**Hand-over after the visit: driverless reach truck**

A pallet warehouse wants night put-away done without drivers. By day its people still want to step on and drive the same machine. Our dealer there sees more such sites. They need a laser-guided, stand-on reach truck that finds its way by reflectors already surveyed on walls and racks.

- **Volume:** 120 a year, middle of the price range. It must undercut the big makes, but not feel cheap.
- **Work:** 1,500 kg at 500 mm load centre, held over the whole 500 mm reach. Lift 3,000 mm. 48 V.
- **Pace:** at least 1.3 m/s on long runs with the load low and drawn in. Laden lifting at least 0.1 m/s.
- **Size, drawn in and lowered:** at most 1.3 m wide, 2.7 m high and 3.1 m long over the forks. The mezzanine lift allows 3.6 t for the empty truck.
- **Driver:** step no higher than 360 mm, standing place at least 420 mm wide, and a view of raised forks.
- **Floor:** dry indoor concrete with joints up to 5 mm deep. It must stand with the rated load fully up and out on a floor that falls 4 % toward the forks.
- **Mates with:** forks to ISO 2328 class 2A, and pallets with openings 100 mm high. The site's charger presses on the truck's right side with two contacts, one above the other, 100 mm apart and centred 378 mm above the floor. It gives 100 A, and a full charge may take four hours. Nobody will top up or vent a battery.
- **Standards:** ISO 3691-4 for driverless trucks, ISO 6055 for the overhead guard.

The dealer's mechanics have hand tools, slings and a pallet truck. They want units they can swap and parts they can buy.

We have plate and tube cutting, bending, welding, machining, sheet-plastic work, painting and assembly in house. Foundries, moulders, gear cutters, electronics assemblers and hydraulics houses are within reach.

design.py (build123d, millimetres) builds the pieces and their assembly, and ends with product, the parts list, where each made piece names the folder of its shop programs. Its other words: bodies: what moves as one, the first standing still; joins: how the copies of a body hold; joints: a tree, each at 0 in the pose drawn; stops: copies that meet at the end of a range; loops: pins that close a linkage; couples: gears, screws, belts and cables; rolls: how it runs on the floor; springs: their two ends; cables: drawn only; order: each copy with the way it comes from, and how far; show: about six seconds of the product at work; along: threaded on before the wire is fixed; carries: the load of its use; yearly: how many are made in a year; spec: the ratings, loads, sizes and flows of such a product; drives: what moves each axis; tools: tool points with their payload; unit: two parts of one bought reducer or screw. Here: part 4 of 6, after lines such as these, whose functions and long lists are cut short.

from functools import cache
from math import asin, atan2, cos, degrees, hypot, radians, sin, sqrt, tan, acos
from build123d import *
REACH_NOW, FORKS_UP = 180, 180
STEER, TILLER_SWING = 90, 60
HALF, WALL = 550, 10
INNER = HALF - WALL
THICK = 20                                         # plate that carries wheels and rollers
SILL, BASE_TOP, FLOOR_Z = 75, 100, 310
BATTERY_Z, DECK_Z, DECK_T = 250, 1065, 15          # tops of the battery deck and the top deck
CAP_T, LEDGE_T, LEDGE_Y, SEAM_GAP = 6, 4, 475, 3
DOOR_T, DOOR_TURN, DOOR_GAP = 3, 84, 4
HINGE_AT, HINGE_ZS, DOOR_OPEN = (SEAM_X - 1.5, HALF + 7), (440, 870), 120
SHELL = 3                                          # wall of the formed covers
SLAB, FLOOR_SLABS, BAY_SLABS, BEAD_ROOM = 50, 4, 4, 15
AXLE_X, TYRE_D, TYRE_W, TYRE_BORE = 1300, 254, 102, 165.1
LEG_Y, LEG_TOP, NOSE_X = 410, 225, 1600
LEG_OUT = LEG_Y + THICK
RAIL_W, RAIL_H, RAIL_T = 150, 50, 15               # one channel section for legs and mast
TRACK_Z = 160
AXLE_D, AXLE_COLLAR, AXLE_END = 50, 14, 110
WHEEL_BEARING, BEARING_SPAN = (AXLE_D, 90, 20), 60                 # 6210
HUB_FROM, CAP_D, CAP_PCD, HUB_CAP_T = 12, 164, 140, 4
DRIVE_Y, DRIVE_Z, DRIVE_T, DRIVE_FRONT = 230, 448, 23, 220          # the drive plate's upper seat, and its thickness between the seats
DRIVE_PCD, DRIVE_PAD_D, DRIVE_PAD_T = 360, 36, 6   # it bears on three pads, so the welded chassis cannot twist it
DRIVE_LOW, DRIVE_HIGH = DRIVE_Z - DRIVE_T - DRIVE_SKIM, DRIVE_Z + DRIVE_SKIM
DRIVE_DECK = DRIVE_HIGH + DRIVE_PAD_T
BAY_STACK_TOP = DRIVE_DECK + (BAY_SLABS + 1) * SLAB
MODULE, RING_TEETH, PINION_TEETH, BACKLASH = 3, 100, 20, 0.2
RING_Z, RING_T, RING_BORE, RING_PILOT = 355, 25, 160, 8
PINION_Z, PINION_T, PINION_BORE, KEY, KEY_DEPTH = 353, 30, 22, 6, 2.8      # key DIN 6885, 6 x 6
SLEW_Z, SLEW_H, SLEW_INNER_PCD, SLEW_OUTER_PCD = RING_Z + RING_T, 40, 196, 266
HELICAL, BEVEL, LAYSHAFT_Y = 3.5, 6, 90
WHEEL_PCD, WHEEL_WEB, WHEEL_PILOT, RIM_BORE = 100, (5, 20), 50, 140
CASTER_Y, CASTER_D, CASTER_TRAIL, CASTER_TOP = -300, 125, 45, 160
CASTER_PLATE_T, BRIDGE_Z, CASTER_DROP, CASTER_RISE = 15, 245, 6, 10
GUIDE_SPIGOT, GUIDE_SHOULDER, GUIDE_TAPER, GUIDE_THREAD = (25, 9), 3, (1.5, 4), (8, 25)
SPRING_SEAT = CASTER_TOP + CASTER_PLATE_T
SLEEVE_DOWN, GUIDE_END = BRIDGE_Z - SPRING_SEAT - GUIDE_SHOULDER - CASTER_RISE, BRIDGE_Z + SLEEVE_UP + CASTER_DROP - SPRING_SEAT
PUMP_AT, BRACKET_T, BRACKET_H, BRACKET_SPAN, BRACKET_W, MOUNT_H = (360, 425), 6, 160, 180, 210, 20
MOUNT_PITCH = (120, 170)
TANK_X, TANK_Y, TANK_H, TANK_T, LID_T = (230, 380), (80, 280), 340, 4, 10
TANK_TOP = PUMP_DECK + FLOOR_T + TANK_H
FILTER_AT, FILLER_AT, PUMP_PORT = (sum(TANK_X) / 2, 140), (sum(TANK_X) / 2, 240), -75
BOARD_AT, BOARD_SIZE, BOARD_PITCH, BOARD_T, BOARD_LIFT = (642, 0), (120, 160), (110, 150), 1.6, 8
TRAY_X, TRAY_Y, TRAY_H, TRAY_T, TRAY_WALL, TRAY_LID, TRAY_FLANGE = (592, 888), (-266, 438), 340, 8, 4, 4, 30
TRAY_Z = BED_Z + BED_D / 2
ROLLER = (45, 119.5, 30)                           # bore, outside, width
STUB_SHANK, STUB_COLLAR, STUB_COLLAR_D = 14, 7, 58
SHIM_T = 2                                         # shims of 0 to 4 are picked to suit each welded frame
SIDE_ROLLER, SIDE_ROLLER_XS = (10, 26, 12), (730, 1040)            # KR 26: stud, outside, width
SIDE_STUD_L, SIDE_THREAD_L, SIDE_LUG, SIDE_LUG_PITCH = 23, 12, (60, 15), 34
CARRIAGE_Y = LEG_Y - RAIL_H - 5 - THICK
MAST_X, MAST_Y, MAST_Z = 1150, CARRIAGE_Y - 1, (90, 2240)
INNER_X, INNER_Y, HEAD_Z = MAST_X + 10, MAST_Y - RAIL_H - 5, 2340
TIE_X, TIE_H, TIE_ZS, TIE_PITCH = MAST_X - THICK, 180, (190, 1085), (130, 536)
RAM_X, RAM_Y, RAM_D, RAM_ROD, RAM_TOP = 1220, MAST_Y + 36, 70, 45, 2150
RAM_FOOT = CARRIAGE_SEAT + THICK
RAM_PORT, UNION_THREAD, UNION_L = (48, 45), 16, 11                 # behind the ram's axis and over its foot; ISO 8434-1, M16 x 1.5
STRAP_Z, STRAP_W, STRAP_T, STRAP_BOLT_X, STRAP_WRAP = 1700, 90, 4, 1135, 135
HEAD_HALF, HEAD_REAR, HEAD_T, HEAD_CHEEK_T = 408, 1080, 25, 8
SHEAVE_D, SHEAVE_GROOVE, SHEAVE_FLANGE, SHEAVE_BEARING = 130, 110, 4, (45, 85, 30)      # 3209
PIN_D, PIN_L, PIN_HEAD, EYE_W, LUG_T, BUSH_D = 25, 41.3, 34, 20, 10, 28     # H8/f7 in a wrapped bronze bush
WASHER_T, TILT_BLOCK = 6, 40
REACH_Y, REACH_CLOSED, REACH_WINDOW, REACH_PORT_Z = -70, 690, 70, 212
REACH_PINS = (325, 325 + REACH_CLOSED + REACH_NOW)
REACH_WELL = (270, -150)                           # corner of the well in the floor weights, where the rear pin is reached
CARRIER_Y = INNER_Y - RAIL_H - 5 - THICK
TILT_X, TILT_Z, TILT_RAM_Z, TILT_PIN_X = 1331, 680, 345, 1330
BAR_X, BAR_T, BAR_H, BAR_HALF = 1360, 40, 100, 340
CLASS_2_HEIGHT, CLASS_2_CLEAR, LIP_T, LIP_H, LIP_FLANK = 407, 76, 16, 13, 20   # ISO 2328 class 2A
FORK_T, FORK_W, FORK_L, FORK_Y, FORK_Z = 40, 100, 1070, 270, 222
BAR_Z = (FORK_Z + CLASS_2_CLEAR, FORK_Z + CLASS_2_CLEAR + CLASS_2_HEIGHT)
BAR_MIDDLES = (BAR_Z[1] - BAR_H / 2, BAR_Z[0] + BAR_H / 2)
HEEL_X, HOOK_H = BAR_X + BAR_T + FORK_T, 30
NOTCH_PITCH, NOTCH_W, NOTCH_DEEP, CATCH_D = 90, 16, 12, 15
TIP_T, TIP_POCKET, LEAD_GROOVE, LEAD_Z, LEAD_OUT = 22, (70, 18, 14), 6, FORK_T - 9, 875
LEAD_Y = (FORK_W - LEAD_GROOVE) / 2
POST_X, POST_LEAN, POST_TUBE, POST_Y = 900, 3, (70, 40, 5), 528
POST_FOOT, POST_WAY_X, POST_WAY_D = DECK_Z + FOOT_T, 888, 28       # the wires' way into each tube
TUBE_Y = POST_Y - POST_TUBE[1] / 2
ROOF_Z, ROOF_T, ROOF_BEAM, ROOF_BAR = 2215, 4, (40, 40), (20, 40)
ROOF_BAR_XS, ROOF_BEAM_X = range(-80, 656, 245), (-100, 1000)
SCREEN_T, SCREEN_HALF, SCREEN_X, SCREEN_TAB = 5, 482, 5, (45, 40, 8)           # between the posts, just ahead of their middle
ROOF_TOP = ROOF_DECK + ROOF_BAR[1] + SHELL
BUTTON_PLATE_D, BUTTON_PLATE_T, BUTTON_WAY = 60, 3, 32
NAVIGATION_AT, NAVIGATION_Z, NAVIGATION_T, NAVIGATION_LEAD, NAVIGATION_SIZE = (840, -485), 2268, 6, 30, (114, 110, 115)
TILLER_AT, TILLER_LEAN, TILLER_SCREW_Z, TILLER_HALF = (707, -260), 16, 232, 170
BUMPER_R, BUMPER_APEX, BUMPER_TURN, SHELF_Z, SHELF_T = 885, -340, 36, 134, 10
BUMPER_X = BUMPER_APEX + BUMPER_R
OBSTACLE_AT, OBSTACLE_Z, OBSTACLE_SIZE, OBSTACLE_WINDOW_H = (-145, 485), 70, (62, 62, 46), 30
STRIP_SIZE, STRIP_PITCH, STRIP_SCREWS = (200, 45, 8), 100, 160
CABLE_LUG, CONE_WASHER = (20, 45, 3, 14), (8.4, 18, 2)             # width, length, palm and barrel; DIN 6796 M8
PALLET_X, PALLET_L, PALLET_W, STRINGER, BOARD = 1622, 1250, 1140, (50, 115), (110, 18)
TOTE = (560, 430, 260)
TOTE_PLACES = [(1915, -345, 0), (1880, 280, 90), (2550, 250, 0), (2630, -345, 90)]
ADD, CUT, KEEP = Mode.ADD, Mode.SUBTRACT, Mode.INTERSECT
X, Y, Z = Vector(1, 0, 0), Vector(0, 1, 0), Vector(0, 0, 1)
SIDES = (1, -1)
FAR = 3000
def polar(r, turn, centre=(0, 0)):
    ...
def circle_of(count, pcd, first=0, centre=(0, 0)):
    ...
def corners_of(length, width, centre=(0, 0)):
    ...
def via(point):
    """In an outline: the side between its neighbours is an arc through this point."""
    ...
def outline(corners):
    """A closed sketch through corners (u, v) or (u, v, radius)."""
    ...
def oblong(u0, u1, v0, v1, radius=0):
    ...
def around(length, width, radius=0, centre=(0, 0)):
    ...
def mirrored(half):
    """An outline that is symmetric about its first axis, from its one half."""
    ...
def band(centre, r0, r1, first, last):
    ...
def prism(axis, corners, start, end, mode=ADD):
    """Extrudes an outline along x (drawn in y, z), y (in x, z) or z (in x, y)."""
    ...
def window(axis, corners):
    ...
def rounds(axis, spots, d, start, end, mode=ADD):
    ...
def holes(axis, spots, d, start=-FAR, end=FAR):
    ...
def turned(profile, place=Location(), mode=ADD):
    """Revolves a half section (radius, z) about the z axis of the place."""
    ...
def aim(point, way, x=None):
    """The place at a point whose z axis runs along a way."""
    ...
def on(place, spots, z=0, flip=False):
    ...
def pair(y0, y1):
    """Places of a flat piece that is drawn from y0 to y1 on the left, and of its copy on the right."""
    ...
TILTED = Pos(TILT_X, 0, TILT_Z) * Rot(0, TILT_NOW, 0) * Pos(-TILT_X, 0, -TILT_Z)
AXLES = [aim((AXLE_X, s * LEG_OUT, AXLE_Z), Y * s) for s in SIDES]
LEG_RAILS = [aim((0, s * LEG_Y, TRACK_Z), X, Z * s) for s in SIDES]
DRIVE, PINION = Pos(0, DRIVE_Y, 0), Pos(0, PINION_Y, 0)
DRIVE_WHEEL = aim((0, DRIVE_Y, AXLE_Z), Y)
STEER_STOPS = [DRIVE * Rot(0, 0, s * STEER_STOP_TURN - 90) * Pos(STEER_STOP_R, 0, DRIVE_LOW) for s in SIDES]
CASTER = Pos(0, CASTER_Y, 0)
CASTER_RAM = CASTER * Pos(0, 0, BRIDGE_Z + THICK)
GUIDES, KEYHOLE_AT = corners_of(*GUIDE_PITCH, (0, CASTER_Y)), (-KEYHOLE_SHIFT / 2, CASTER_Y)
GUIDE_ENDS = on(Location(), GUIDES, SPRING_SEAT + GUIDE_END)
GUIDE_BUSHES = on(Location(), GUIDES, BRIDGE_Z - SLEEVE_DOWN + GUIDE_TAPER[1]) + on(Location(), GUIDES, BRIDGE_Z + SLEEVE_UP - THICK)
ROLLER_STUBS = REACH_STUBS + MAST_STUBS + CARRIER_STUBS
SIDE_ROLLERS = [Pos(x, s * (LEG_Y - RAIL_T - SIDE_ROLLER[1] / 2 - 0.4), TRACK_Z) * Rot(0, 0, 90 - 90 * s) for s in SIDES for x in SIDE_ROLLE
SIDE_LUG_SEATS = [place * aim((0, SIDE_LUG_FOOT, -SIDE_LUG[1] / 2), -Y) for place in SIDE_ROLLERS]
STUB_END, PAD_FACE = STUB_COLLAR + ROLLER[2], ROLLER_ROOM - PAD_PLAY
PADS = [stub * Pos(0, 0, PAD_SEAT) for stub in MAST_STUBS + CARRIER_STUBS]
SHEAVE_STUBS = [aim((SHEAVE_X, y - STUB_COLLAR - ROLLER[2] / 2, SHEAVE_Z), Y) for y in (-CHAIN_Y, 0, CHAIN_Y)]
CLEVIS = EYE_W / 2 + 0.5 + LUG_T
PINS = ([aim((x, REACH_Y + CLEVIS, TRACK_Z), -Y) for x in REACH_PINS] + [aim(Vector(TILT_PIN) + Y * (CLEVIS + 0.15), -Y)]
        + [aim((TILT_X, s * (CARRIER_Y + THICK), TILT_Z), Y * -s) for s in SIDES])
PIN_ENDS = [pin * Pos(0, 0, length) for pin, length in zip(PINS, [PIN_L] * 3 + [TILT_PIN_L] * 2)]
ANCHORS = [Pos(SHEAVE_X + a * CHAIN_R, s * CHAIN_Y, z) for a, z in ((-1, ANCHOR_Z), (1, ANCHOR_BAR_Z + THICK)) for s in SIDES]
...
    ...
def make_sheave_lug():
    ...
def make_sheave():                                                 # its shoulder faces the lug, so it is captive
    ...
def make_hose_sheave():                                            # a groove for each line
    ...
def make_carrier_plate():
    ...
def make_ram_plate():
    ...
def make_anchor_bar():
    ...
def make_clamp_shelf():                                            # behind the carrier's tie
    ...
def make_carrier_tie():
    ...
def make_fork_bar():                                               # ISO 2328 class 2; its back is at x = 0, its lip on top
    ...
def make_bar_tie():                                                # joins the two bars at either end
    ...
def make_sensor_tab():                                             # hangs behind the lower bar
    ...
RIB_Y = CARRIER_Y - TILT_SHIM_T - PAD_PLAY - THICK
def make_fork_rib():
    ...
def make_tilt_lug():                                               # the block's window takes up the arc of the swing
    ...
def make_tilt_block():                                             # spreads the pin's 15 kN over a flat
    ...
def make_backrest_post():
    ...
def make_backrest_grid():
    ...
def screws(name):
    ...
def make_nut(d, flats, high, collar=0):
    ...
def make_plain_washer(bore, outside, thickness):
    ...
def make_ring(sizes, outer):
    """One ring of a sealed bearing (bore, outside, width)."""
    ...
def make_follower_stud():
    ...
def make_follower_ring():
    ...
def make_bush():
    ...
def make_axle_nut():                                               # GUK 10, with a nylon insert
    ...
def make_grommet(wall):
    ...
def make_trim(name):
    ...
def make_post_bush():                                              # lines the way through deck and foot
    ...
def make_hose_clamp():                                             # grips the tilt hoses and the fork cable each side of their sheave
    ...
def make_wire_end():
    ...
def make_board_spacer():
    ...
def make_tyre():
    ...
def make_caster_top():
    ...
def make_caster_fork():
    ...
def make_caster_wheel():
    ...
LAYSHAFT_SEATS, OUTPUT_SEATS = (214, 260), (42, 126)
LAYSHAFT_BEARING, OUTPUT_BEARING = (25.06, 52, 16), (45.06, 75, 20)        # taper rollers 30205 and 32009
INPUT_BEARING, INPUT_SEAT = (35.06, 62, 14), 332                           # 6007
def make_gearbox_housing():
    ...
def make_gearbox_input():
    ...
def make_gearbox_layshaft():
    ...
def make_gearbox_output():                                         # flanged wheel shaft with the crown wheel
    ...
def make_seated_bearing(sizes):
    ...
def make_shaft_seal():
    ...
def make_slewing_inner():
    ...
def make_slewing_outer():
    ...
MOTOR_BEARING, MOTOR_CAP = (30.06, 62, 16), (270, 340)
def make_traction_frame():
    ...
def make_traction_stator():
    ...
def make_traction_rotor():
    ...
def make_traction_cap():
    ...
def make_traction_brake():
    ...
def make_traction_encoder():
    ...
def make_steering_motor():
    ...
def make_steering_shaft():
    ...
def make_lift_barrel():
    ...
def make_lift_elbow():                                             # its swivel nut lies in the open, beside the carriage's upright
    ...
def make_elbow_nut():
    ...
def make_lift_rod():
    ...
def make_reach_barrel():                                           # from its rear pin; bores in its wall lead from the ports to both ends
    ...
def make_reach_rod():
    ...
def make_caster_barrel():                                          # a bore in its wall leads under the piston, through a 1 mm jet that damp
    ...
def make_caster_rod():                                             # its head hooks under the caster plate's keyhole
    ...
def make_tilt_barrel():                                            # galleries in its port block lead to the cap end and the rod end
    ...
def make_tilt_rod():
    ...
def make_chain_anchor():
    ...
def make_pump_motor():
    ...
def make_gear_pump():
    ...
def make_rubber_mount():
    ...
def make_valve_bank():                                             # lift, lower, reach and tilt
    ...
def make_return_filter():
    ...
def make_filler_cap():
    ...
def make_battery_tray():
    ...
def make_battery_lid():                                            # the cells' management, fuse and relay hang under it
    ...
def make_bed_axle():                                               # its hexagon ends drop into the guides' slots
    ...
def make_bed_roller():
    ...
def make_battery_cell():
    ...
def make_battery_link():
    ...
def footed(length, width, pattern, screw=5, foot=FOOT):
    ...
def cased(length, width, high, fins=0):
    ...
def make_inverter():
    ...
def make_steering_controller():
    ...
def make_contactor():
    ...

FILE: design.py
def make_fuse():
    with BuildPart() as part:
        footed(98, 30, CONTACTOR_HOLES)
        cased(70, 28, 62)
        rounds("z", [(-25, 0), (25, 0)], 14, 62, 78)
    return part.part


def make_small_fuse():
    with BuildPart() as part:
        footed(74, 22, SMALL_FUSE_HOLES)
        cased(50, 22, 24)
        rounds("z", [(-15, 0), (15, 0)], 9, 24, 32)
    return part.part


def make_relay():
    with BuildPart() as part:
        footed(74, 22, SMALL_FUSE_HOLES)
        cased(50, 22, 34)
        rounds("z", [(-15, 0), (15, 0)], 9, 34, 42)
        prism("z", around(10, 14, 2), 34, 42)
    return part.part


def make_cable_lug():
    width, length, t, barrel = CABLE_LUG
    with BuildPart() as part:
        prism("z", oblong(-width / 2, length / 2, -width / 2, width / 2, 8), 0, t)
        rounds("x", [(0, barrel / 2 + 0.5)], barrel, 16, length)
        holes("z", [(0, 0)], CONE_WASHER[0])
    return part.part


def make_computer():
    with BuildPart() as part:
        footed(116, 232, COMPUTER_HOLES)
        cased(116, 200, 62, 10)
        prism("x", around(150, 18, 3, (0, 28)), -66, -58)
    return part.part


def module(length, high, fins=0):
    footed(length, 158, MODULE_HOLES)
    cased(length, 128, high, fins)


def make_safety_controller():
    with BuildPart() as part:
        module(110, 75)
        prism("x", around(110, 40, 2, (0, 38)), -63, -55)
    return part.part


def make_converter():
    with BuildPart() as part:
        module(110, 50, 9)
        prism("x", around(70, 16, 2, (0, 24)), 55, 63)
    return part.part


def make_radio():                                                  # its two aerials send through the plastic console
    with BuildPart() as part:
        module(90, 34)
        rounds("z", [(25, -40), (25, 40)], 10, 34, 120)
        prism("x", around(40, 14, 2, (0, 20)), -53, -45)
    return part.part


def make_battery_plug():
    with BuildPart() as part:
        prism("z", around(70, 150, 5), 0, 33)
        holes("z", PLUG_HOLES, CLEARANCE[6])
    return part.part


def make_fan():
    with BuildPart() as part:
        prism("z", around(120, 120, 6), 0, 26)
        holes("z", [(0, 0)], 114)
        rounds("z", [(0, 0)], 44, 2, 26)
        with Locations((0, 0, 14)):
            with PolarLocations(39, 7):
                Box(40, 24, 2, rotation=(35, 0, 0))
        holes("z", FAN_HOLES, CLEARANCE[4])
    return part.part


def make_fan_guard():
    with BuildPart() as part:
        with BuildSketch():
            for r in range(56, 0, -10):
                Circle(r + 1)
                Circle(r - 1, mode=CUT)
            for turn in (45, 135):
                Rectangle(146, 2, rotation=turn)
            with Locations(*FAN_HOLES):
                Circle(4.5)
                Circle(CLEARANCE[4] / 2, mode=CUT)
        extrude(amount=2)
    return part.part


def make_pedal():
    with BuildPart() as part:
        footed(120, 186, PEDAL_HOLES)
        prism("y", [(-75, 0), (85, 0), (85, 28, 8), (-75, 10, 5)], -72, 72)
    return part.part


def make_wire_encoder():                                           # its wire leaves along x or z
    with BuildPart() as part:
        footed(112, 70, ENCODER_HOLES)
        cased(78, 70, 52)
        rounds("y", [(0, 28)], 40, 35, 70)
    return part.part


def make_home_switch():
    with BuildPart() as part:
        rounds("z", [(0, 0)], 18, -THICK - 11, 30)
        prism("z", circle_of(6, 27), 0, 4)
    return part.part


def sensor(width):
    with BuildPart() as part:
        prism("z", around(40, width, 2), 0, SENSOR_SEAT + 4)
        holes("z", SENSOR_HOLES, CLEARANCE[4])
        holes("z", SENSOR_HOLES, 7.5, SENSOR_SEAT, FAR)
    return part.part


def make_fork_sensor():
    return sensor(14)


def make_tilt_sensor():
    return sensor(24)


def make_obstacle_scanner():
    length, width, high = OBSTACLE_SIZE
    with BuildPart() as part:
        prism("z", around(length, width, 10), 0, high)
        holes("z", OBSTACLE_HOLES, 5, high - 9, high)
    return part.part


def make_obstacle_window():
    with BuildPart() as part:
        turned([(0, 0), (27, 0), (24, -OBSTACLE_WINDOW_H, 4), (0, -OBSTACLE_WINDOW_H)])
    return part.part


def make_navigation_scanner():
    with BuildPart() as part:
        prism("z", around(*NAVIGATION_SIZE[:2], 14), 0, NAVIGATION_SIZE[2])
        fillet(part.edges().group_by(Axis.Z)[-1], 6)
        holes("z", NAVIGATION_HOLES, 6, 0, 14)
    return part.part


def make_navigation_head():
    with BuildPart() as part:
        turned([(0, 0), (48, 0), (50, 22), (54, 22), (54, 30, 4), (0, 30)], Pos(0, 0, NAVIGATION_SIZE[2]))
    return part.part


def make_lamp_base():
    with BuildPart() as part:
        turned([(0, 0), (64, 0), (64, 18, 4), (54, 18), (54, 14), (0, 14)])
        holes("z", LAMP_HOLES, 5, 0, 13)
    return part.part


def make_lamp_lens():
    with BuildPart() as part:
        turned([(0, 14), (54, 14), (54, 20), via((30, 28)), (0, 31)])
    return part.part


def make_sounder():
    with BuildPart() as part:
        prism("z", around(68, 108, 14), 0, 24)
        turned([(8, 24), (28, 24), (12, 14), (8, 14)], mode=CUT)
        holes("z", SOUNDER_HOLES, 5, 0, 13)
    return part.part


def make_stop_button():
    with BuildPart() as part:
        turned([(0, -26), (11, -26), (11, 0), (16, 0), (16, 14), (34, 18), (34, 26, 3), via((18, 33)), (0, 35)])
    return part.part


def make_key_switch():
    with BuildPart() as part:
        turned([(0, -26), (11, -26), (11, 0), (15, 0), (15, 10, 2), (0, 10)])
        prism("z", around(2, 9), 2, 10, CUT)
    return part.part


def make_contact_block():                                          # screws on behind the panel
    with BuildPart() as part:
        rounds("z", [(0, 0)], 29, -12, 0)
        prism("z", around(36, 36, 4), -50, -12)
        holes("z", [(0, 0)], 22, -24, 0)
    return part.part


def make_display():
    with BuildPart() as part:
        prism("y", [(-20, 0), (22, 0), (22, 40), (14, 150, 6), (-12, 150, 4)], -105, 105)
        holes("z", DISPLAY_HOLES, 5, 0, 14)
    return part.part

def make_green_lamp():
    with BuildPart() as part:
        turned([(0, -WALL), (10, -WALL), (10, 0), (23, 0), (23, 26), (24, 28), (22, 114, 14), (0, 114)])
    return part.part


def make_tiller_base():
    with BuildPart() as part:
        prism("z", around(96, 166, 14), 0, 8)
        turned([(0, 0), (58, 0), (66, 10), (66, 100, 8), (0, 100)])
        holes("z", [(0, 0)], 40.1, 40, 100)
        prism("z", band((0, 0), 35, 51, 180 - TILLER_SWING - 8, 180 + TILLER_SWING + 8), 88, 100, CUT)      # its ends stop the tiller
        holes("z", TILLER_HOLES, CLEARANCE[6])
    return part.part


def make_tiller_stem():
    with BuildPart() as part:
        turned([(0, 40.1), (20, 40.1), (20, 100.2), (62, 100.2), (62, 112, 5), (0, 112)])
        rounds("z", [(-43, 0)], 2 * 43 * sin(radians(8)) - 0.05, 90, 101)
        prism("y", [(20, 104), (112, 104, 6), (108, 146), (28, 123)], -42, 42)
        turned([(0, -10), (19, -10), (19, 260), (0, 260)], TILLER_STEM)
        bores([TILLER_STEM * aim((-20, 0, TILLER_SCREW_Z), -X)], 8, 40)
    return part.part


def make_tiller_boot():
    folds = [p for k in range(5) for p in ((44 - 4 * k, 22 * k + 8), (33 - 3 * k, 22 * k + 19))]
    with BuildPart() as part:
        turned([(18.5, 0.5), (40, 0.5), *folds, (18.5, 112)])
    return part.part


def make_tiller_head():
    with BuildPart() as part:
        prism("x", [(-34, 215), (34, 215), (60, 280, 30), (TILLER_HALF, 330, 50), (TILLER_HALF, 450, 45), (-TILLER_HALF, 450, 45),
                    (-TILLER_HALF, 330, 50), (-60, 280, 30)], -20, 20)
        for s in SIDES:
            window("x", [(s * 62, 318, 12), (s * (TILLER_HALF - 32), 352, 20), (s * (TILLER_HALF - 32), 416, 20), (s * 62, 416, 12)])
        fillet(part.edges().filter_by(Axis.X, reverse=True), 12)
        prism("y", [(-28, 225, 10), (30, 225, 10), (48, 300, 40), (40, 455, 15), (-40, 455, 15), (-45, 300, 40)], -50, 50)
        holes("z", [(0, 0)], 38.1, 200, 260)
        holes("x", [(0, TILLER_SCREW_Z)], CLEARANCE[8], -30, 0)
        holes("x", [(0, TILLER_SCREW_Z)], 14, -60, -23)
    return part.part


def make_tiller_switches():                                        # belly button and butterfly throttle
    with BuildPart() as part:
        prism("y", [(-34, 455), (34, 455), (34, 478, 14), (-34, 478, 14)], -88, 88)
        for s in SIDES:
            prism("y", [(-46, 405, 8), (-21, 405), (-21, 452), (-10, 452), (-10, 458), (-46, 458, 8)], s * 54, s * 88)
    return part.part


def make_bumper_rail():
    with BuildPart() as part:
        with BuildSketch(Plane.XZ):
            add(outline([(BUMPER_R - 16, SHELF_Z), (BUMPER_R + 1, SHELF_Z), (BUMPER_R + 1, SHELF_Z - 24), (BUMPER_R + 6, SHELF_Z - 24),
                         (BUMPER_R + 6, SHELF_Z + 9), (BUMPER_R - 16, SHELF_Z + 9)]))
        revolve(axis=Axis.Z, revolution_arc=2 * BUMPER_TURN)
        holes("z", [polar(BUMPER_R - 9, BUMPER_TURN + 15 * k) for k in range(-2, 3)], 5, SHELF_Z, SHELF_Z + 7.5)
    return part.part


def make_bumper_edge():
    with BuildPart() as part:
        with BuildSketch(Plane.XZ):
            add(outline([(BUMPER_R + 6, SHELF_Z - 24), (BUMPER_R + 42, SHELF_Z - 24, 15), (BUMPER_R + 42, SHELF_Z + 8, 15),
                         (BUMPER_R + 6, SHELF_Z + 8)]))
        revolve(axis=Axis.Z, revolution_arc=2 * BUMPER_TURN)
    return part.part


def make_hinge_fixed():                                            # with a stop for the open door
    with BuildPart() as part:
        rounds("z", [(0, 0)], 12, -40, 0)
        rounds("z", [(0, 0)], 7, 0, 30)
        prism("z", oblong(2, 26, -7, -2), -40, 0)
        prism("z", [polar(6.1, 180 - DOOR_OPEN), polar(13, 180 - DOOR_OPEN), polar(13, 20), polar(6.1, 20)], -20, 20)
        prism("z", [(0, 0), polar(13, 180 - DOOR_OPEN), polar(13, 20)], -20, 0)
    return part.part


def make_hinge_leaf():
    with BuildPart() as part:
        rounds("z", [(0, 0)], 12, 0.05, 40)
        prism("z", oblong(-13, -2, -7, 0), 0.05, 40)
        holes("z", [(0, 0)], 7.1, 0, 32)
    return part.part


def make_latch_body():
    with BuildPart() as part:
        prism("z", around(60, 28, 12), -DOOR_T - 12, -DOOR_T)
        rounds("z", [(0, 0)], 19, -DOOR_T, 1)
        holes("z", [(0, 0)], 12.1)
        holes("z", LATCH_HOLES, 5)
    return part.part


def make_latch_cam():
    with BuildPart() as part:
        turned([(0, -27), (9, -27), (9, -DOOR_T - 12.05), (6, -DOOR_T - 12.05), (6, 1.05), (9, 1.05), (9, 5), (0, 5)])
        prism("z", [(-9, 0), (9, 0), (9, -44, 6), (-9, -44, 6)], -27, -23)
        prism("z", around(8, 8), 1.5, 5, CUT)
    return part.part


# ================================================================ forks and load
def make_fork():                                                   # from its heel; ISO 2328 class 2A, ordered with a sensor's pocket and lead ways
    low, high = (z - FORK_Z for z in BAR_Z)
    back, lip, flank = -FORK_T - BAR_T, -FORK_T - LIP_T - 0.3, tan(radians(LIP_FLANK))
    length, width, deep = TIP_POCKET
    with BuildPart() as part:
        prism("y", [(-FORK_T, high + HOOK_H), (-FORK_T, 0, 45), (450, 0), (FORK_L, FORK_T - TIP_T, 4), (FORK_L, FORK_T, 4), (0, FORK_T, 18),
                    (0, high + HOOK_H, 10)], -FORK_W / 2, FORK_W / 2)
        prism("z", mirrored([(-FAR, FORK_W), (FORK_L - 80, FORK_W), (FORK_L - 80, FORK_W / 2), (FORK_L + 1, 25)]), -1, FAR, KEEP)
        for edge, s, grip, play in ((high, 1, LIP_H - 1, 0), (low, -1, LIP_H - 2, 0.5)):
            prism("y", [(-FORK_T, edge + s * play), (-FORK_T, edge + s * HOOK_H), (back, edge + s * HOOK_H, 10), (back, edge - s * grip),
                        (lip - grip * flank, edge - s * grip), (lip + play * flank, edge + s * play)], -40, 40)
        holes("z", [CATCH_AT[:2]], CATCH_D + 0.2, high, high + HOOK_H)
        prism("z", around(2 * length, width, 6, (FORK_L, 0)), FORK_T - deep, FORK_T, CUT)
        holes("z", [(TIP_SENSOR.position.X + u, 0) for u, _ in SENSOR_HOLES], 4)
        for s in SIDES:                                            # the lead runs in either flank
            prism("x", around(2 * LEAD_GROOVE, LEAD_GROOVE, 0, (s * FORK_W / 2, LEAD_Z)), -FORK_T, LEAD_OUT + 10, CUT)
            way = Vector(FORK_L - length - LEAD_OUT, -s * LEAD_Y, 0)
            bores([aim((LEAD_OUT, s * LEAD_Y, LEAD_Z), -way)], LEAD_GROOVE + 2, way.length + 8, above=10)
    return part.part


def make_fork_catch():                                             # drops into a notch of the bar; its spring lies inside
    with BuildPart() as part:
        turned([(0, -HOOK_H - NOTCH_DEEP + 2), (CATCH_D / 2 - 1, -HOOK_H - NOTCH_DEEP + 2), (CATCH_D / 2, -HOOK_H - NOTCH_DEEP + 3), (CATCH_D / 2, 0),
                (0, 0)])
        prism("z", around(20, 56, 8, (0, 16)), 0, 8)
    return part.part


def make_pallet():
    (wide, high), (board, t) = STRINGER, BOARD
    with BuildPart() as part:
        for y in (-1, 0, 1):
            prism("x", around(wide, high, 0, (y * (PALLET_W - wide) / 2, -high / 2)), 0, PALLET_L)
        for k in range(8):
            prism("y", around(board, t, 0, (board / 2 + k * (PALLET_L - board) / 7, t / 2)), -PALLET_W / 2, PALLET_W / 2)
    return part.part


def make_tote():
    length, width, high = TOTE
    with BuildPart() as part:
        prism("z", around(length - 20, width - 20, 18), 0, high)
        for z0, z1 in ((high - 10, high), (high - 44, high - 38), (22, 28)):
            prism("z", around(length, width, 26), z0, z1)
        for x in (-0.42, -0.3, 0.3, 0.42):
            prism("z", around(6, width - 4, 0, (x * length, 0)), 24, high - 2)
            prism("z", around(length - 4, 6, 0, (0, x * width)), 24, high - 2)
        prism("z", around(length - 26, width - 26, 15), 4, high, CUT)
    return part.part


# ================================================================ assembly
HALF_TURN = Rot(0, 0, 180)
MOTOR = DRIVE * Pos(0, 0, DRIVE_Z)
PINION_SEAT = PINION * Pos(0, 0, PINION_Z) * Rot(0, 0, 180 / PINION_TEETH)
LAYSHAFT = DRIVE * Pos(0, LAYSHAFT_Y, 0)
CASTER_AXLE = CASTER * aim((-CASTER_TRAIL, 0, CASTER_D / 2), Y)
WHEEL_SEATS = [axle * Pos(0, 0, AXLE_COLLAR + z) for axle in AXLES for z in (0, BEARING_SPAN)]
REACH_RAM = aim((REACH_PINS[0], REACH_Y, TRACK_Z), X, -Z)
LUG_YS = (REACH_Y + CLEVIS - LUG_T, REACH_Y - CLEVIS)
BUMPER = Pos(BUMPER_X, 0, 0) * Rot(0, 0, 180 - BUMPER_TURN)
LOAD = TILTED * Pos(0, 0, FORK_Z + FORK_T)


def both(x, y):
    """A rail on the left, and the same turned round on the right."""
    return [Pos(x, y, 0) * HALF_TURN, Pos(x, -y, 0)]


def at(places, piece):
    return [place * piece for place in places]


def trims(name):
    return at(TRIMS[name][0], make_trim(name))


if __name__ == "__main__":
    assembly = Compound(children=[
        Location() * make_base_plate(),  # Base plate-1
        Location() * make_cross_plate(),  # Cross plate-1
        Location() * make_right_side(),  # Right side-1
        Location() * make_left_side(),  # Left side-1
        Location() * make_right_corner(),  # Right corner-1
        Location() * make_left_corner(),  # Left corner-1
        Location() * make_skirt(),  # Skirt-1
        Location() * make_partition(),  # Partition-1
        Location() * make_drive_web(),  # Drive web-1
        Location() * make_drive_plate(),  # Drive plate-1
        Location() * make_drive_deck(),  # Drive deck-1
        *at(on(DRIVE, circle_of(3, DRIVE_PCD), DRIVE_HIGH), make_drive_pad()),  # Drive pad
        Location() * make_pump_deck(),  # Pump deck-1
        Location() * make_caster_bridge(),  # Caster bridge-1
        *at(on(Location(), GUIDES, BRIDGE_Z, flip=True), make_guide_sleeve()),  # Guide sleeve
        *at(STEER_STOPS, make_steering_stop()),  # Steering stop
        Location() * make_pinion_guard(),  # Pinion guard-1
        Location() * make_bulkhead(),  # Bulkhead-1
        Location() * make_battery_deck(),  # Battery deck-1
        *at([BED, BED * HALF_TURN], make_battery_guide()),  # Battery guide
        Location() * make_front_wall(),  # Front wall-1
        Location() * make_top_deck(),  # Top deck-1
        *at(pair(LEG_Y, LEG_OUT), make_leg_plate()),  # Leg plate
        *at(LEG_RAILS, make_leg_channel()),  # Leg channel
        *at(pair(LEG_OUT, INNER), make_leg_top()),  # Leg top
        Location() * make_hose_tray(),  # Hose tray-1
        *at(pair(LEG_OUT, HALF), make_fender()),  # Fender
        *at(AXLES, make_stub_axle()),  # Stub axle
        Location() * make_wall_cap(),  # Wall cap-1
        Location() * make_corner_cap(),  # Corner cap-1
        COLLAR * make_button_collar(),  # Button collar-1
        Location() * make_armrest(),  # Armrest-1
        *at(pair(LEDGE_Y, INNER), make_side_ledge()),  # Side ledge
        *at(HOOD_TABS, make_hood_tab()),  # Hood tab
        *at([place for group in STANDOFFS.values() for place in group], make_standoff()),  # Standoff
        *at(TILLER_POSTS, make_tiller_post()),  # Tiller post
        *trims("Deck trim"),  # Deck trim
        *trims("Harness trim"),  # Harness trim
        *trims("Cavity trim"),  # Cavity trim
        *trims("Hose trim"),  # Hose trim
        *trims("Carrier trim"),  # Carrier trim
        *at(POST_WAYS, make_post_bush()),  # Post bush
        *at([Location(), Pos(0, 0, 2 * (SHELF_Z - SHELF_T) - WALL) * Rot(180, 0, 0)], make_bumper_lug()),  # Bumper lug
        Location() * make_cylinder_plate(),  # Cylinder plate-1
        *at([Pos(REACH_WELL[0] + THICK, y, TRACK_Z) for y in LUG_YS], make_cylinder_lug()),  # Cylinder lug
        *at([Pos(0, 0, BASE_TOP + k * SLAB) for k in range(FLOOR_SLABS)], make_floor_weight()),  # Floor weight
        *at([Pos(0, 0, BASE_TOP + k * SLAB) for k in range(FLOOR_SLABS)], make_deck_weight()),  # Deck weight
        *at([Pos(0, 0, BASE_TOP + k * SLAB) for k in range(FLOOR_SLABS)], make_well_weight()),  # Well weight
        *at([Pos(0, 0, DRIVE_DECK + (k + 1) * SLAB) for k in range(BAY_SLABS)], make_bay_weight()),  # Bay weight
        *at([Pos(0, 0, BAY_STACK_TOP + k * SLAB) for k in range(BAY_SLABS)], make_corner_weight()),  # Corner weight
        Location() * make_partition_weight(),  # Partition weight-1
        Location() * make_outer_weight(),  # Outer weight-1
        Location() * make_inner_weight(),  # Inner weight-1

        *at(AXLES, make_load_hub()),  # Load hub
        *at([axle * Pos(0, 0, HUB_FROM + TYRE_W / 2) for axle in AXLES] + [DRIVE_WHEEL], make_tyre()),  # Tyre
        *at(WHEEL_SEATS, make_ring(WHEEL_BEARING, False)),  # Wheel bearing inner
        *at(WHEEL_SEATS, make_ring(WHEEL_BEARING, True)),  # Wheel bearing outer
        *at(AXLES, make_bearing_spacer()),  # Bearing spacer
        *at([seat * Pos(0, 0, WHEEL_BEARING[2]) for seat in WHEEL_SEATS[1::2]], make_axle_nut()),  # Axle nut
        *at([axle * Pos(0, 0, HUB_FROM + TYRE_W) for axle in AXLES], make_hub_cap()),  # Hub cap
        Location() * make_caster_plate(),  # Caster plate-1
        *at(on(Location(), GUIDES, SPRING_SEAT), make_guide_rod()),  # Guide rod
        *at(on(Location(), GUIDES, SPRING_SEAT), make_caster_spring()),  # Caster spring
        CASTER_RAM * make_caster_barrel(),  # Caster barrel-1
        CASTER_RAM * make_caster_rod(),  # Caster rod-1
        CASTER * make_caster_top(),  # Caster top-1
        CASTER * make_caster_fork(),  # Caster fork-1
        CASTER_AXLE * make_caster_wheel(),  # Caster wheel-1

        DRIVE * make_gearbox_housing(),  # Gearbox housing-1
        DRIVE * make_gearbox_input(),  # Gearbox input-1
        DRIVE * Pos(0, 0, INPUT_SEAT) * make_seated_bearing(INPUT_BEARING),  # Input bearing-1
        LAYSHAFT * make_gearbox_layshaft(),  # Gearbox layshaft-1
        DRIVE_WHEEL * make_gearbox_output(),  # Gearbox output-1
        *at([LAYSHAFT * Pos(0, 0, z) for z in LAYSHAFT_SEATS], make_seated_bearing(LAYSHAFT_BEARING)),  # Layshaft bearing
        *at([DRIVE_WHEEL * Pos(0, 0, z) for z in OUTPUT_SEATS], make_seated_bearing(OUTPUT_BEARING)),  # Output bearing
        DRIVE_WHEEL * make_shaft_seal(),  # Shaft seal-1
        DRIVE_WHEEL * make_drive_hub(),  # Drive hub-1
        DRIVE * Pos(0, 0, RING_Z) * make_ring_gear(),  # Ring gear-1
        DRIVE * Pos(0, 0, SLEW_Z) * make_slewing_inner(),  # Slewing inner-1
        DRIVE * Pos(0, 0, SLEW_Z) * make_slewing_outer(),  # Slewing outer-1
        MOTOR * make_traction_frame(),  # Traction frame-1
        MOTOR * make_traction_stator(),  # Traction stator-1
        MOTOR * make_traction_rotor(),  # Traction rotor-1
        MOTOR * make_traction_cap(),  # Traction cap-1
        *at([MOTOR * Pos(0, 0, z) for z in (2, 316)], make_seated_bearing(MOTOR_BEARING)),  # Motor bearing
        MOTOR * Pos(0, 0, MOTOR_CAP[1]) * make_traction_brake(),  # Traction brake-1
        MOTOR * Pos(0, 0, MOTOR_CAP[1] + 52) * make_traction_encoder(),  # Traction encoder-1
        PINION * Pos(0, 0, DRIVE_Z) * make_steering_motor(),  # Steering motor-1
        PINION_SEAT * make_steering_shaft(),  # Steering shaft-1
        PINION_SEAT * make_pinion(),  # Pinion-1

        Location() * make_tank_shell(),  # Tank shell-1
        Location() * make_tank_floor(),  # Tank floor-1
        SUCTION * make_suction_pipe(),  # Suction pipe-1
        Location() * make_tank_lid(),  # Tank lid-1
        Pos(*FILTER_AT, TANK_TOP + LID_T) * make_return_filter(),  # Return filter-1
        Pos(*FILLER_AT, TANK_TOP + LID_T) * make_filler_cap(),  # Filler cap-1
        Location() * make_pump_bracket(),  # Pump bracket-1
        *at(on(PUMP, corners_of(*MOUNT_PITCH), -MOUNT_H), make_rubber_mount()),  # Rubber mount
        *at(on(PUMP, corners_of(*MOUNT_PITCH), -MOUNT_H - BRACKET_T, flip=True), make_nut(8, 13, 6.8, 2.4)),  # Mount nut
        PUMP * make_pump_motor(),  # Pump motor-1
        PUMP * make_gear_pump(),  # Gear pump-1
        VALVES * make_valve_bank(),  # Valve bank-1
        Location() * make_heat_plate(),  # Heat plate-1
        *at(INVERTERS, make_inverter()),  # Inverter
        STEERING_CONTROLLER * make_steering_controller(),  # Steering controller-1
        *at([MAIN_CONTACTORS[0], CHARGE_CONTACTOR, MAIN_CONTACTORS[1]], make_contactor()),  # Contactor
        PRECHARGE * make_small_fuse(),  # Precharge resistor-1
        PRECHARGE_RELAY * make_relay(),  # Precharge relay-1
        FUSE * make_fuse(),  # Fuse-1
        CHARGE_FUSE * make_fuse(),  # Charge fuse-1
        STEERING_FUSE * make_small_fuse(),  # Steering fuse-1
        CONTROL_FUSE * make_small_fuse(),  # Control fuse-1
        FAN * make_fan(),  # Fan-1
        FAN * Pos(0, 0, 26) * make_fan_guard(),  # Fan guard-1
        COMPUTER * make_computer(),  # Computer-1
        SAFETY_CONTROLLER * make_safety_controller(),  # Safety controller-1
        CONVERTER * make_converter(),  # Converter-1
        RADIO * make_radio(),  # Radio-1
        Pos(*BOARD_AT, DECK_Z + BOARD_LIFT) * make_io_board(),  # IO board-1
        *at(on(Pos(*BOARD_AT, DECK_Z), corners_of(*BOARD_PITCH)), make_board_spacer()),  # Board spacer
        BATTERY_PLUG * make_battery_plug(),  # Battery plug-1
        Location() * make_battery_tray(),  # Battery tray-1
        *at(on(Location(), CELLS, TRAY_Z + TRAY_T), make_battery_cell()),  # Battery cell
        *at(LINKS, make_battery_link()),  # Battery link
        Location() * make_battery_lid(),  # Battery lid-1
        *at(BED_ROLLERS, make_bed_axle()),  # Bed axle
        *at(BED_ROLLERS, make_bed_roller()),  # Bed roller
        *at(RETAINERS, make_battery_retainer()),  # Battery retainer
        Location() * make_battery_cover(),  # Battery cover-1

        Location() * make_floor_plate(),  # Floor plate-1
        Location() * make_floor_mat(),  # Floor mat-1
        PEDAL * make_pedal(),  # Pedal-1
        Location() * make_wall_liner(),  # Wall liner-1
        Location() * make_valve_cover(),  # Valve cover-1
        Location() * make_door(),  # Door-1
        *at(HINGES, make_hinge_fixed()),  # Hinge pin
        *at(HINGES, make_hinge_leaf()),  # Hinge leaf
        LATCH * make_latch_body(),  # Latch body-1
        LATCH * make_latch_cam(),  # Latch cam-1
        Location() * make_hood(),  # Hood-1
        Location() * make_console(),  # Console-1
        Location() * make_console_lid(),  # Console lid-1
        KEY_SWITCH * make_key_switch(),  # Key switch-1
        KEY_SWITCH * Pos(0, 0, -SHELL) * make_contact_block(),  # Key contacts-1
        TILLER * make_tiller_base(),  # Tiller base-1
        TILLER * make_tiller_stem(),  # Tiller stem-1
        TILLER * TILLER_STEM * make_tiller_boot(),  # Tiller boot-1
        TILLER * TILLER_STEM * make_tiller_head(),  # Tiller head-1
        TILLER * TILLER_STEM * make_tiller_switches(),  # Tiller switches-1
        Location() * make_bumper_shelf(),  # Bumper shelf-1
        BUMPER * make_bumper_rail(),  # Bumper rail-1
        BUMPER * make_bumper_edge(),  # Bumper edge-1
        *at(OBSTACLE_SCANNERS, make_obstacle_scanner()),  # Obstacle scanner
        *at(OBSTACLE_SCANNERS, make_obstacle_window()),  # Obstacle window
        CHARGER * make_charging_base(),  # Charging base-1
        *at(on(CHARGER, [(0, s * STRIP_PITCH / 2) for s in SIDES], STRIP_SEAT), make_charging_strip()),  # Charging strip
        *at(on(CHARGER, STRIP_HOLES), make_charging_post()),  # Charging post
        *at(CABLE_LUGS, make_cable_lug()),  # Cable lug

        *at(STRIP_WASHERS, make_plain_washer(*CONE_WASHER)),  # Strip washer
        *at([seat * Pos(0, 0, CONE_WASHER[2]) for seat in STRIP_WASHERS], make_nut(8, 13, 6.8)),  # Strip nut

        *at(pair(POST_Y, POST_Y + WALL), make_post_plate()),  # Post plate
        *at(POST_TUBES, make_post_tube()),  # Post tube
        *at(BUTTON_PLATES, make_button_plate()),  # Button plate
        SCREEN * make_mast_screen(),  # Mast screen-1
        *at(on(SCREEN, SCREEN_HOLES), make_screen_tab()),  # Screen tab
        *at([Location(), Pos(0, 0, DECK_Z + POST_FOOT) * Rot(180, 0, 0)], make_post_foot()),  # Post foot
        Location() * make_display_bar(),  # Display bar-1
        Location() * make_roof_plate(),  # Roof plate-1
        *at(pair(TUBE_Y, TUBE_Y), make_roof_beam()),  # Roof beam
        *at([Pos(x, 0, 0) for x in ROOF_BAR_XS], make_roof_bar()),  # Roof bar
        *at(POST_GROMMETS, make_grommet(POST_TUBE[2])),  # Post grommet
        ROOF_GROMMET * make_grommet(ROOF_T),  # Roof grommet-1
        Location() * make_roof_cover(),  # Roof cover-1
        *at(on(Location(), LEVELLERS, ROOF_TOP - SHELL), make_scanner_spacer()),  # Scanner spacer
        Location() * make_scanner_plate(),  # Scanner plate-1
        NAVIGATION * make_navigation_scanner(),  # Navigation scanner-1
        NAVIGATION * make_navigation_head(),  # Navigation head-1
        *at(LAMPS, make_lamp_base()),  # Lamp base
        *at(LAMPS, make_lamp_lens()),  # Lamp lens
        *at(SOUNDERS, make_sounder()),  # Sounder
        *at([plate * Pos(0, 0, BUTTON_PLATE_T) for plate in BUTTON_PLATES], make_stop_button()),  # Stop button
        *at(BUTTON_PLATES, make_contact_block()),  # Stop contacts
        DISPLAY * make_display(),  # Display-1
        GREEN_LAMP * make_green_lamp(),  # Green lamp-1

        *at(pair(CARRIAGE_Y, CARRIAGE_Y + THICK), make_carriage_side()),  # Carriage side
        *at([Pos(0, 0, z - TIE_ZS[1]) for z in TIE_ZS], make_carriage_tie()),  # Carriage tie
        Location() * make_support_plate(),  # Support plate-1
        Location() * make_hose_guide(),  # Hose guide-1
        *at(ROLLER_STUBS, make_roller_stub()),  # Roller stub
        *at(SHEAVE_STUBS, make_sheave_stub()),  # Sheave stub
        *at([stub * Pos(0, 0, STUB_COLLAR) for stub in ROLLER_STUBS], make_ring(ROLLER, False)),  # Roller inner
        *at([stub * Pos(0, 0, STUB_COLLAR) for stub in ROLLER_STUBS], make_ring(ROLLER, True)),  # Roller outer
        *at(SIDE_ROLLERS, make_roller_lug()),  # Roller lug
        *at(SIDE_LUG_SEATS, make_lug_shim()),  # Lug shim
        *at([place * Pos(0, 0, -SIDE_LUG[1]) * Rot(180, 0, 0) for place in SIDE_ROLLERS], make_nut(10, 16, 5)),  # Follower nut
        *at(PADS, make_pad_shim()),  # Pad shim
        *at([pad * Pos(0, 0, SHIM_T) for pad in PADS], make_thrust_pad()),  # Thrust pad
        *at(SIDE_ROLLERS, make_follower_stud()),  # Follower stud
        *at(SIDE_ROLLERS, make_follower_ring()),  # Follower ring
        *at(pair(LEG_Y - RAIL_T - THICK, LEG_Y - RAIL_T), make_reach_stop()),  # Reach stop
        REACH_RAM * make_reach_barrel(),  # Reach barrel-1
        REACH_RAM * Pos(0, 0, REACH_NOW) * make_reach_rod(),  # Reach rod-1
        *at(PINS[:3], make_pivot_pin()),  # Pivot pin
        *at(PINS[3:], make_tilt_pin()),  # Tilt pin
        *at([pin * Pos(0, 0, THICK) for pin in PINS[3:]], make_tilt_shim()),  # Tilt shim
        *at(PIN_ENDS + [PINION * Pos(0, 0, PINION_Z - WASHER_T)] + GUIDE_ENDS, make_end_washer()),  # End washer
        *at([LIFT_ENCODER, REACH_ENCODER], make_wire_encoder()),  # Wire encoder
        *at(WIRE_ENDS, make_wire_end()),  # Wire end
        *at(HOSE_CLAMPS, make_hose_clamp()),  # Hose clamp
        HOME_SWITCH * make_home_switch(),  # Home switch-1

        *at(both(MAST_X + RAIL_W / 2, MAST_Y), make_outer_rail()),  # Outer rail
        *at([Pos(0, 0, z - TIE_ZS[1]) for z in TIE_ZS], make_mast_tie()),  # Mast tie
        *at([Pos(MAST_X, y, TRACK_Z) for y in LUG_YS], make_rod_lug()),  # Rod lug
        Location() * make_mast_yoke(),  # Mast yoke-1
        Location() * make_anchor_shelf(),  # Anchor shelf-1
        *at([Location(), Pos(2 * RAM_X, 0, 0) * HALF_TURN], make_ram_shelf()),  # Ram shelf
        *at(pair(MAST_Y - THICK, MAST_Y), make_strap_pad()),  # Strap pad
        *at([Location(), Pos(0, 0, 2 * STRAP_Z) * Rot(180, 0, 0)], make_ram_strap()),  # Ram strap
        *at([Pos(RAM_X, s * RAM_Y, RAM_FOOT) for s in SIDES], make_lift_barrel()),  # Lift barrel
        *at([Pos(RAM_X, s * RAM_Y, HEAD_Z) for s in SIDES], make_lift_rod()),  # Lift rod
        *at(ELBOWS, make_lift_elbow()),  # Lift elbow
        *at(ELBOWS, make_elbow_nut()),  # Elbow nut
        both(INNER_X + RAIL_W / 2, INNER_Y)[0] * make_left_inner_rail(),  # Left inner rail-1
        both(INNER_X + RAIL_W / 2, INNER_Y)[1] * make_right_inner_rail(),  # Right inner rail-1
        Location() * make_inner_tie(),  # Inner tie-1
        Location() * make_head_plate(),  # Head plate-1
        *at(pair(HEAD_HALF, HEAD_HALF + HEAD_CHEEK_T), make_head_cheek()),  # Head cheek
        *at(SHEAVE_STUBS, make_sheave_lug()),  # Sheave lug
        *at(SHEAVE_STUBS[::2], make_sheave()),  # Sheave
        SHEAVE_STUBS[1] * make_hose_sheave(),  # Hose sheave-1
        *at([stub * Pos(0, 0, STUB_COLLAR) for stub in SHEAVE_STUBS], make_ring(SHEAVE_BEARING, False)),  # Sheave bearing inner
        *at([stub * Pos(0, 0, STUB_COLLAR) for stub in SHEAVE_STUBS], make_ring(SHEAVE_BEARING, True)),  # Sheave bearing outer
        *at([stub * Pos(0, 0, STUB_END) for stub in SHEAVE_STUBS], make_sheave_washer()),  # Sheave washer
        *at(ANCHORS, make_chain_anchor()),  # Chain anchor
        *at([anchor * Pos(0, 0, z) for z in (0, -THICK - ANCHOR_NUT_H) for anchor in ANCHORS], make_nut(16, 24, ANCHOR_NUT_H)),  # Anchor nut

        *at(pair(CARRIER_Y, CARRIER_Y + THICK), make_carrier_plate()),  # Carrier plate
        Location() * make_ram_plate(),  # Ram plate-1
        Location() * make_anchor_bar(),  # Anchor bar-1
        Location() * make_carrier_tie(),  # Carrier tie-1
        Location() * make_clamp_shelf(),  # Clamp shelf-1
        TILT_RAM * make_tilt_barrel(),  # Tilt barrel-1
        TILT_RAM * make_tilt_rod(),  # Tilt rod-1
        *at([TILTED * Pos(BAR_X, 0, z) * Rot(turn, 0, 0) for z, turn in zip(BAR_MIDDLES, (0, 180))], make_fork_bar()),  # Fork bar
        *at([TILTED * place for place in pair(BAR_HALF - THICK, BAR_HALF)], make_bar_tie()),  # Bar tie
        *at([TILTED * place for place in pair(RIB_Y, RIB_Y + THICK)], make_fork_rib()),  # Fork rib
        *at([TILTED * place for place in pair(CLEVIS - LUG_T, CLEVIS)], make_tilt_lug()),  # Tilt lug
        TILTED * make_sensor_tab(),  # Sensor tab-1
        *at(TILT_BLOCKS, make_tilt_block()),  # Tilt block
        *at([aim((TILT_X, s * RIB_Y, TILT_Z), Y * s) for s in SIDES] + GUIDE_BUSHES, make_bush()),  # Bush
        *at([TILTED * place for place in pair(BAR_HALF, BAR_HALF + WALL)], make_backrest_post()),  # Backrest post
        TILTED * make_backrest_grid(),  # Backrest grid-1
        *at(FORKS, make_fork()),  # Fork
        *at([fork * Pos(CATCH_AT) for fork in FORKS], make_fork_catch()),  # Fork catch
        *at(TIP_SENSORS + [TILTED * PALLET_SENSOR], make_fork_sensor()),  # Fork sensor
        TILTED * TILT_SENSOR * make_tilt_sensor(),  # Tilt sensor-1
        LOAD * Pos(PALLET_X, 0, 0) * make_pallet(),  # Pallet-1
        *at([LOAD * Pos(x, y, BOARD[1]) * Rot(0, 0, turn) for x, y, turn in TOTE_PLACES], make_tote()),  # Tote

        *screws("Hub cap screw"),  # Hub cap screw
        *screws("Caster screw"),  # Caster screw
        *screws("Guide screw"),  # Guide screw
        *screws("Flange screw"),  # Flange screw
        *screws("Drive bolt"),  # Drive bolt
        *screws("Wheel bolt"),  # Wheel bolt
        *screws("Ring screw"),  # Ring screw
        *screws("Slewing screw"),  # Slewing screw
        *screws("Motor screw"),  # Motor screw
        *screws("Steering screw"),  # Steering screw
        *screws("Pinion screw"),  # Pinion screw
        *screws("Valve screw"),  # Valve screw
        *screws("Tank screw"),  # Tank screw
        *screws("Filter screw"),  # Filter screw
        *screws("Bracket screw"),  # Bracket screw
        *screws("Mount screw"),  # Mount screw
        *screws("Pump screw"),  # Pump screw
        *screws("Panel screw"),  # Panel screw
        *screws("Inverter screw"),  # Inverter screw
        *screws("Power screw"),  # Power screw
        *screws("Deck screw"),  # Deck screw
        *screws("Board screw"),  # Board screw
        *screws("Plug screw"),  # Plug screw
        *screws("Fan screw"),  # Fan screw
        *screws("Pedal screw"),  # Pedal screw
        *screws("Liner screw"),  # Liner screw
        *screws("Hood screw"),  # Hood screw
        *screws("Console screw"),  # Console screw
        *screws("Tiller screw"),  # Tiller screw
        *screws("Head screw"),  # Head screw
        *screws("Floor screw"),  # Floor screw
        *screws("Latch screw"),  # Latch screw
        *screws("Retainer bolt"),  # Retainer bolt
        *screws("Post bolt"),  # Post bolt
        *screws("Roof screw"),  # Roof screw
        *screws("Levelling bolt"),  # Levelling bolt
        *screws("Navigation screw"),  # Navigation screw
        *screws("Lamp screw"),  # Lamp screw
        *screws("Display screw"),  # Display screw
        *screws("Bumper screw"),  # Bumper screw
        *screws("Rail screw"),  # Rail screw
        *screws("Levelling screw"),  # Levelling screw
        *screws("Scanner screw"),  # Scanner screw
        *screws("Charger screw"),  # Charger screw
        *screws("Strip screw"),  # Strip screw
        *screws("Stop screw"),  # Stop screw
        *screws("Mast bolt"),  # Mast bolt
        *screws("Strap bolt"),  # Strap bolt
        *screws("Ram foot screw"),  # Ram foot screw
        *screws("Ram head bolt"),  # Ram head bolt
        *screws("Sheave bolt"),  # Sheave bolt
        *screws("Pin screw"),  # Pin screw
        *screws("Tilt screw"),  # Tilt screw
        *screws("Clamp screw"),  # Clamp screw
        *screws("Encoder screw"),  # Encoder screw
        *screws("Backrest bolt"),  # Backrest bolt
        *screws("Fuse screw"),  # Fuse screw
        *at(POST_SEATS, make_plain_washer(*POST_WASHER)),  # Post washer
        *at(on(SCREEN, SCREEN_HOLES, SCREEN_T), make_plain_washer(*SCREEN_WASHER)),  # Screen washer
        *screws("Lock screw"),  # Lock screw
        *screws("Cover screw"),  # Cover screw
        *screws("Hatch screw"),  # Hatch screw
        *screws("Screen screw"),  # Screen screw
        *screws("Lug screw"),  # Lug screw
        *screws("Pad screw"),  # Pad screw
        *screws("Set screw"),  # Set screw
        *screws("Sensor screw"),  # Sensor screw
    ])


# ================================================================ product
def n(name, *numbers):
    """Copies of a piece by their numbers; a screw's are all of its set, any other piece's is its first."""
    numbers = numbers or range(1, len(heads(name)) + 1 if name in SCREWS else 2)
    return [f"{name}-{k}" for k in numbers]


def upto(name, last, first=1):
    return n(name, *range(first, last + 1))


def one(*names):
    return [copy for name in names for copy in n(name)]


def two(*names):
    return [copy for name in names for copy in n(name, 1, 2)]


def made(material, finish, *names, **words):
    return {name: {"folder": name.lower().replace(" ", "_"), "material": material, "finish": finish, **words} for name in names}


def unit(sold_as, parts, **words):
    """A bought unit: {piece: (finish, grams, threads)}."""
    return {name: {"bought": sold_as, "finish": finish, "grams": grams, "material": MATERIAL_OF.get(finish, "PC" if "plastic" in finish else "steel"),
                   **words, **({"threads": sum(threads, [])} if threads else {})}
            for name, (finish, grams, *threads) in parts.items()}


def thread(d, spots, start, end, male=False, pitch=None):
    return [{"male": male, "d": d, "pitch": pitch or PITCH[d], "from": [u, v, start], "to": [u, v, end]} for u, v in spots]


S355, S235, AXIS = "structural steel S355", "mild steel S235", [(0, 0)]
CHARCOAL, BLACK, ZINC, STEEL, ALUMINIUM = "#2d3135 paint", "#1d1f21 paint", "zinc steel", "steel", "aluminium"
PLASTIC, RUBBER, TAN, BLUE, RED = "black plastic", "black rubber", "#b08a48 plastic", "#3b8fd0 paint", "#d03a32 plastic"
MATERIAL_OF = {ALUMINIUM: "aluminium", BLUE: "aluminium", PLASTIC: "PA6", RUBBER: "rubber", RED: "PA6", TAN: "polyurethane", "bronze": "bronze",
               "copper": "copper"}

PIECES = {
    **made(S355, CHARCOAL, "Base plate", "Cross plate", "Right side", "Left side", "Partition", "Drive web", "Drive plate", "Pump deck",
           "Caster bridge", "Bulkhead",
           "Battery deck", "Front wall", "Top deck", "Leg plate", "Leg channel", "Leg top", "Cylinder lug", "Post plate", "Post tube", "Post foot",
           "Steering stop", "Guide sleeve", "Bumper shelf", "Drive pad", "Cylinder plate", "Roof plate", "Roof beam"),
    **made(S235, CHARCOAL, "Right corner", "Left corner", "Skirt", "Fender", "Wall cap", "Corner cap", "Side ledge", "Battery guide", "Hood tab",
           "Standoff", "Bumper lug",
           "Floor plate", "Wall liner", "Door", "Display bar", "Roof bar", "Tiller post", "Screen tab", "Drive deck",
           "Pinion guard", "Hose tray", "Battery cover", "Valve cover", "Button plate", "Floor weight", "Deck weight", "Bay weight",
           "Well weight", "Corner weight", "Partition weight", "Outer weight", "Inner weight", "Button collar"),
    **made(S355, BLACK, "Carriage side", "Carriage tie", "Support plate", "Outer rail", "Mast tie", "Anchor shelf", "Ram shelf", "Strap pad",
           "Ram strap", "Left inner rail",
           "Right inner rail", "Inner tie", "Head plate", "Head cheek", "Sheave lug", "Carrier plate", "Ram plate", "Anchor bar", "Carrier tie",
           "Clamp shelf", "Fork bar", "Bar tie", "Fork rib",
           "Tilt lug", "Backrest post", "Backrest grid", "Caster plate", "Reach stop", "Roller lug", "Roller stub", "Sheave stub", "Rod lug"),
    **made(S235, BLACK, "Mast yoke", "Hose guide", "Tank shell", "Tank floor", "Suction pipe", "Tank lid", "Pump bracket", "Battery retainer",
           "Scanner plate", "Sensor tab"),
    **made(S355, "blackened steel", "Load hub", "Drive hub", "Bearing spacer"),
    **made(S355, CHARCOAL, "Stub axle", threads=thread(AXLE_D, AXIS, AXLE_END, AXLE_END - 16, True, 1.5)),
    **made(S355, BLACK, "Guide rod", threads=thread(GUIDE_THREAD[0], AXIS, GUIDE_END, GUIDE_END - GUIDE_THREAD[1])),
    **made("steel C45", "blackened steel", "Sheave", "Hose sheave", "Pivot pin", "Tilt pin"),
    **made("alloy steel 42CrMo4", "blackened steel", "Ring gear", "Pinion"),
    **made(S355, ZINC, "End washer", "Sheave washer"), **made(S235, ZINC, "Scanner spacer", "Pad shim", "Lug shim"),
    **made("phosphor bronze", "bronze", "Tilt block", "Thrust pad", "Tilt shim"),
    **made("spring steel", "blackened steel", "Caster spring"),
    **made("aluminium 6061-T6", ALUMINIUM, "Heat plate"),
    **made("aluminium 6061-T6", "#c4c6c6 paint", "Hub cap"),
    **made("ABS", "#2d3135 plastic", "Hood", "Console", "Console lid", "Roof cover"),
    **made("PC", "clear", "Mast screen"), **made("foam", "#2d3135 plastic", "Armrest"),
    **made("rubber NBR", RUBBER, "Floor mat"),
    **made("phenolic laminate", "#b4c2a8 plastic", "Charging base"),
    **made("copper", "copper", "Charging strip", "Charging post"),
    **made("FR4", "green plastic", "IO board"),

    **unit("press-on polyurethane tyre on a steel band, 254 x 102 x 165.1", {"Tyre": (TAN, 5500)}),
    **unit("sealed ball bearing 6210-2RS", {"Wheel bearing inner": (STEEL, 170), "Wheel bearing outer": (STEEL, 290)}),
    **unit("sealed double-row ball bearing 3209-2RS", {"Sheave bearing inner": (STEEL, 250), "Sheave bearing outer": (STEEL, 420)}),
    **unit("mast roller bearing 45 x 119.5 x 30", {"Roller inner": (STEEL, 500), "Roller outer": (STEEL, 1500)}),
    **unit("cam follower KR 26, M10 x 1", {
        "Follower stud": (STEEL, 30, thread(SIDE_ROLLER[0], AXIS, -SIDE_STUD_L, SIDE_THREAD_L - SIDE_STUD_L, True, 1)), "Follower ring": (STEEL, 30)}),
    **unit("self-locking slotted nut GUK 10, M50 x 1.5", {"Axle nut": (STEEL, 160, thread(AXLE_D, AXIS, 0, 14, pitch=1.5))}),
    **unit("wrapped bronze bush 25 x 28 x 20", {"Bush": ("bronze", 20)}),
    **unit("heavy swivel caster 125 x 60, 700 kg", {"Caster top": (ZINC, 1500, thread(10, CASTER_HOLES, CASTER_TOP, CASTER_TOP - 10)),
                                                    "Caster fork": (ZINC, 1900), "Caster wheel": (TAN, 2200)}),
    **unit("helical and bevel wheel gearbox 21:1, 1200 N m", {
        "Gearbox housing": (BLACK, 32000, thread(10, circle_of(8, SLEW_INNER_PCD, 22.5), RING_Z, RING_Z - 20)), "Gearbox input": (STEEL, 480),
        "Gearbox layshaft": (STEEL, 3400),
        "Gearbox output": (STEEL, 4300, thread(12, circle_of(5, WHEEL_PCD), WHEEL_WEB[1], 35.5)), "Layshaft bearing": (STEEL, 160),
        "Output bearing": (STEEL, 340),
        "Input bearing": (STEEL, 150), "Shaft seal": (RUBBER, 15)}),
    **unit("sealed four-point slewing bearing 160 x 290 x 45", {
        "Slewing inner": (STEEL, 6300), "Slewing outer": (STEEL, 7300,
            thread(10, circle_of(6, SLEW_OUTER_PCD), DRIVE_Z - DRIVE_T - SLEW_Z, DRIVE_Z - DRIVE_T - SLEW_Z - 26))}),
    **unit("AC traction motor 48 V 6.5 kW 2400 rpm with spring brake 50 N m and two-channel encoder", {
        "Traction frame": (BLACK, 12000), "Traction stator": ("copper", 24000), "Traction rotor": (STEEL, 17500), "Traction cap": (ALUMINIUM, 3200),
        "Motor bearing": (STEEL, 200), "Traction brake": (ZINC, 7000), "Traction encoder": (PLASTIC, 200)}),
    **unit("servo motor 48 V 750 W 3000 rpm with planetary reducer 50:1 and two-channel absolute encoder", {
        "Steering motor": (ALUMINIUM, 9000), "Steering shaft": (STEEL, 800, thread(8, AXIS, 0.5, 22))}),
    **unit("single-acting lift cylinder, ram 45, stroke 1500, 20 MPa, with hose-burst valve", {
        "Lift barrel": (BLACK, 22000, thread(12, AXIS, 0, 26), [
            {"male": True, "d": UNION_THREAD, "pitch": 1.5, "from": [-RAM_PORT[0] - UNION_L, 0, RAM_PORT[1]], "to": [-RAM_PORT[0], 0, RAM_PORT[1]]}]),
        "Lift rod": ("chrome", 21500, thread(16, AXIS, 0, -32))}),
    **unit("hose end DN 8, long 90 degree elbow with swivel nut M16 x 1.5",
           {"Lift elbow": (ZINC, 70), "Elbow nut": (ZINC, 20, thread(UNION_THREAD, AXIS, 0, UNION_L, pitch=1.5))}),
    **unit("single-acting flanged pull cylinder 32/22, stroke 20, 20 MPa, with damping jet and grooved rod end",
           {"Caster barrel": (BLACK, 1000), "Caster rod": ("chrome", 340)}),
    **unit("double-acting hydraulic cylinder 50/30, stroke 500, 20 MPa", {"Reach barrel": (BLACK, 6200), "Reach rod": ("chrome", 4100)}),
    **unit("double-acting flanged hydraulic cylinder 63/30, stroke 35, 20 MPa, with port block",
           {"Tilt barrel": (BLACK, 4000), "Tilt rod": ("chrome", 1200)}),
    **unit("leaf chain anchor M16 for LH1044", {"Chain anchor": (ZINC, 310, thread(16, AXIS, -45, 40, True))}),
    **unit("AC pump motor 48 V 5 kW 2200 rpm with speed sensor", {"Pump motor": (BLACK, 36000, thread(10, PUMP_HOLES, 0, 22))}),
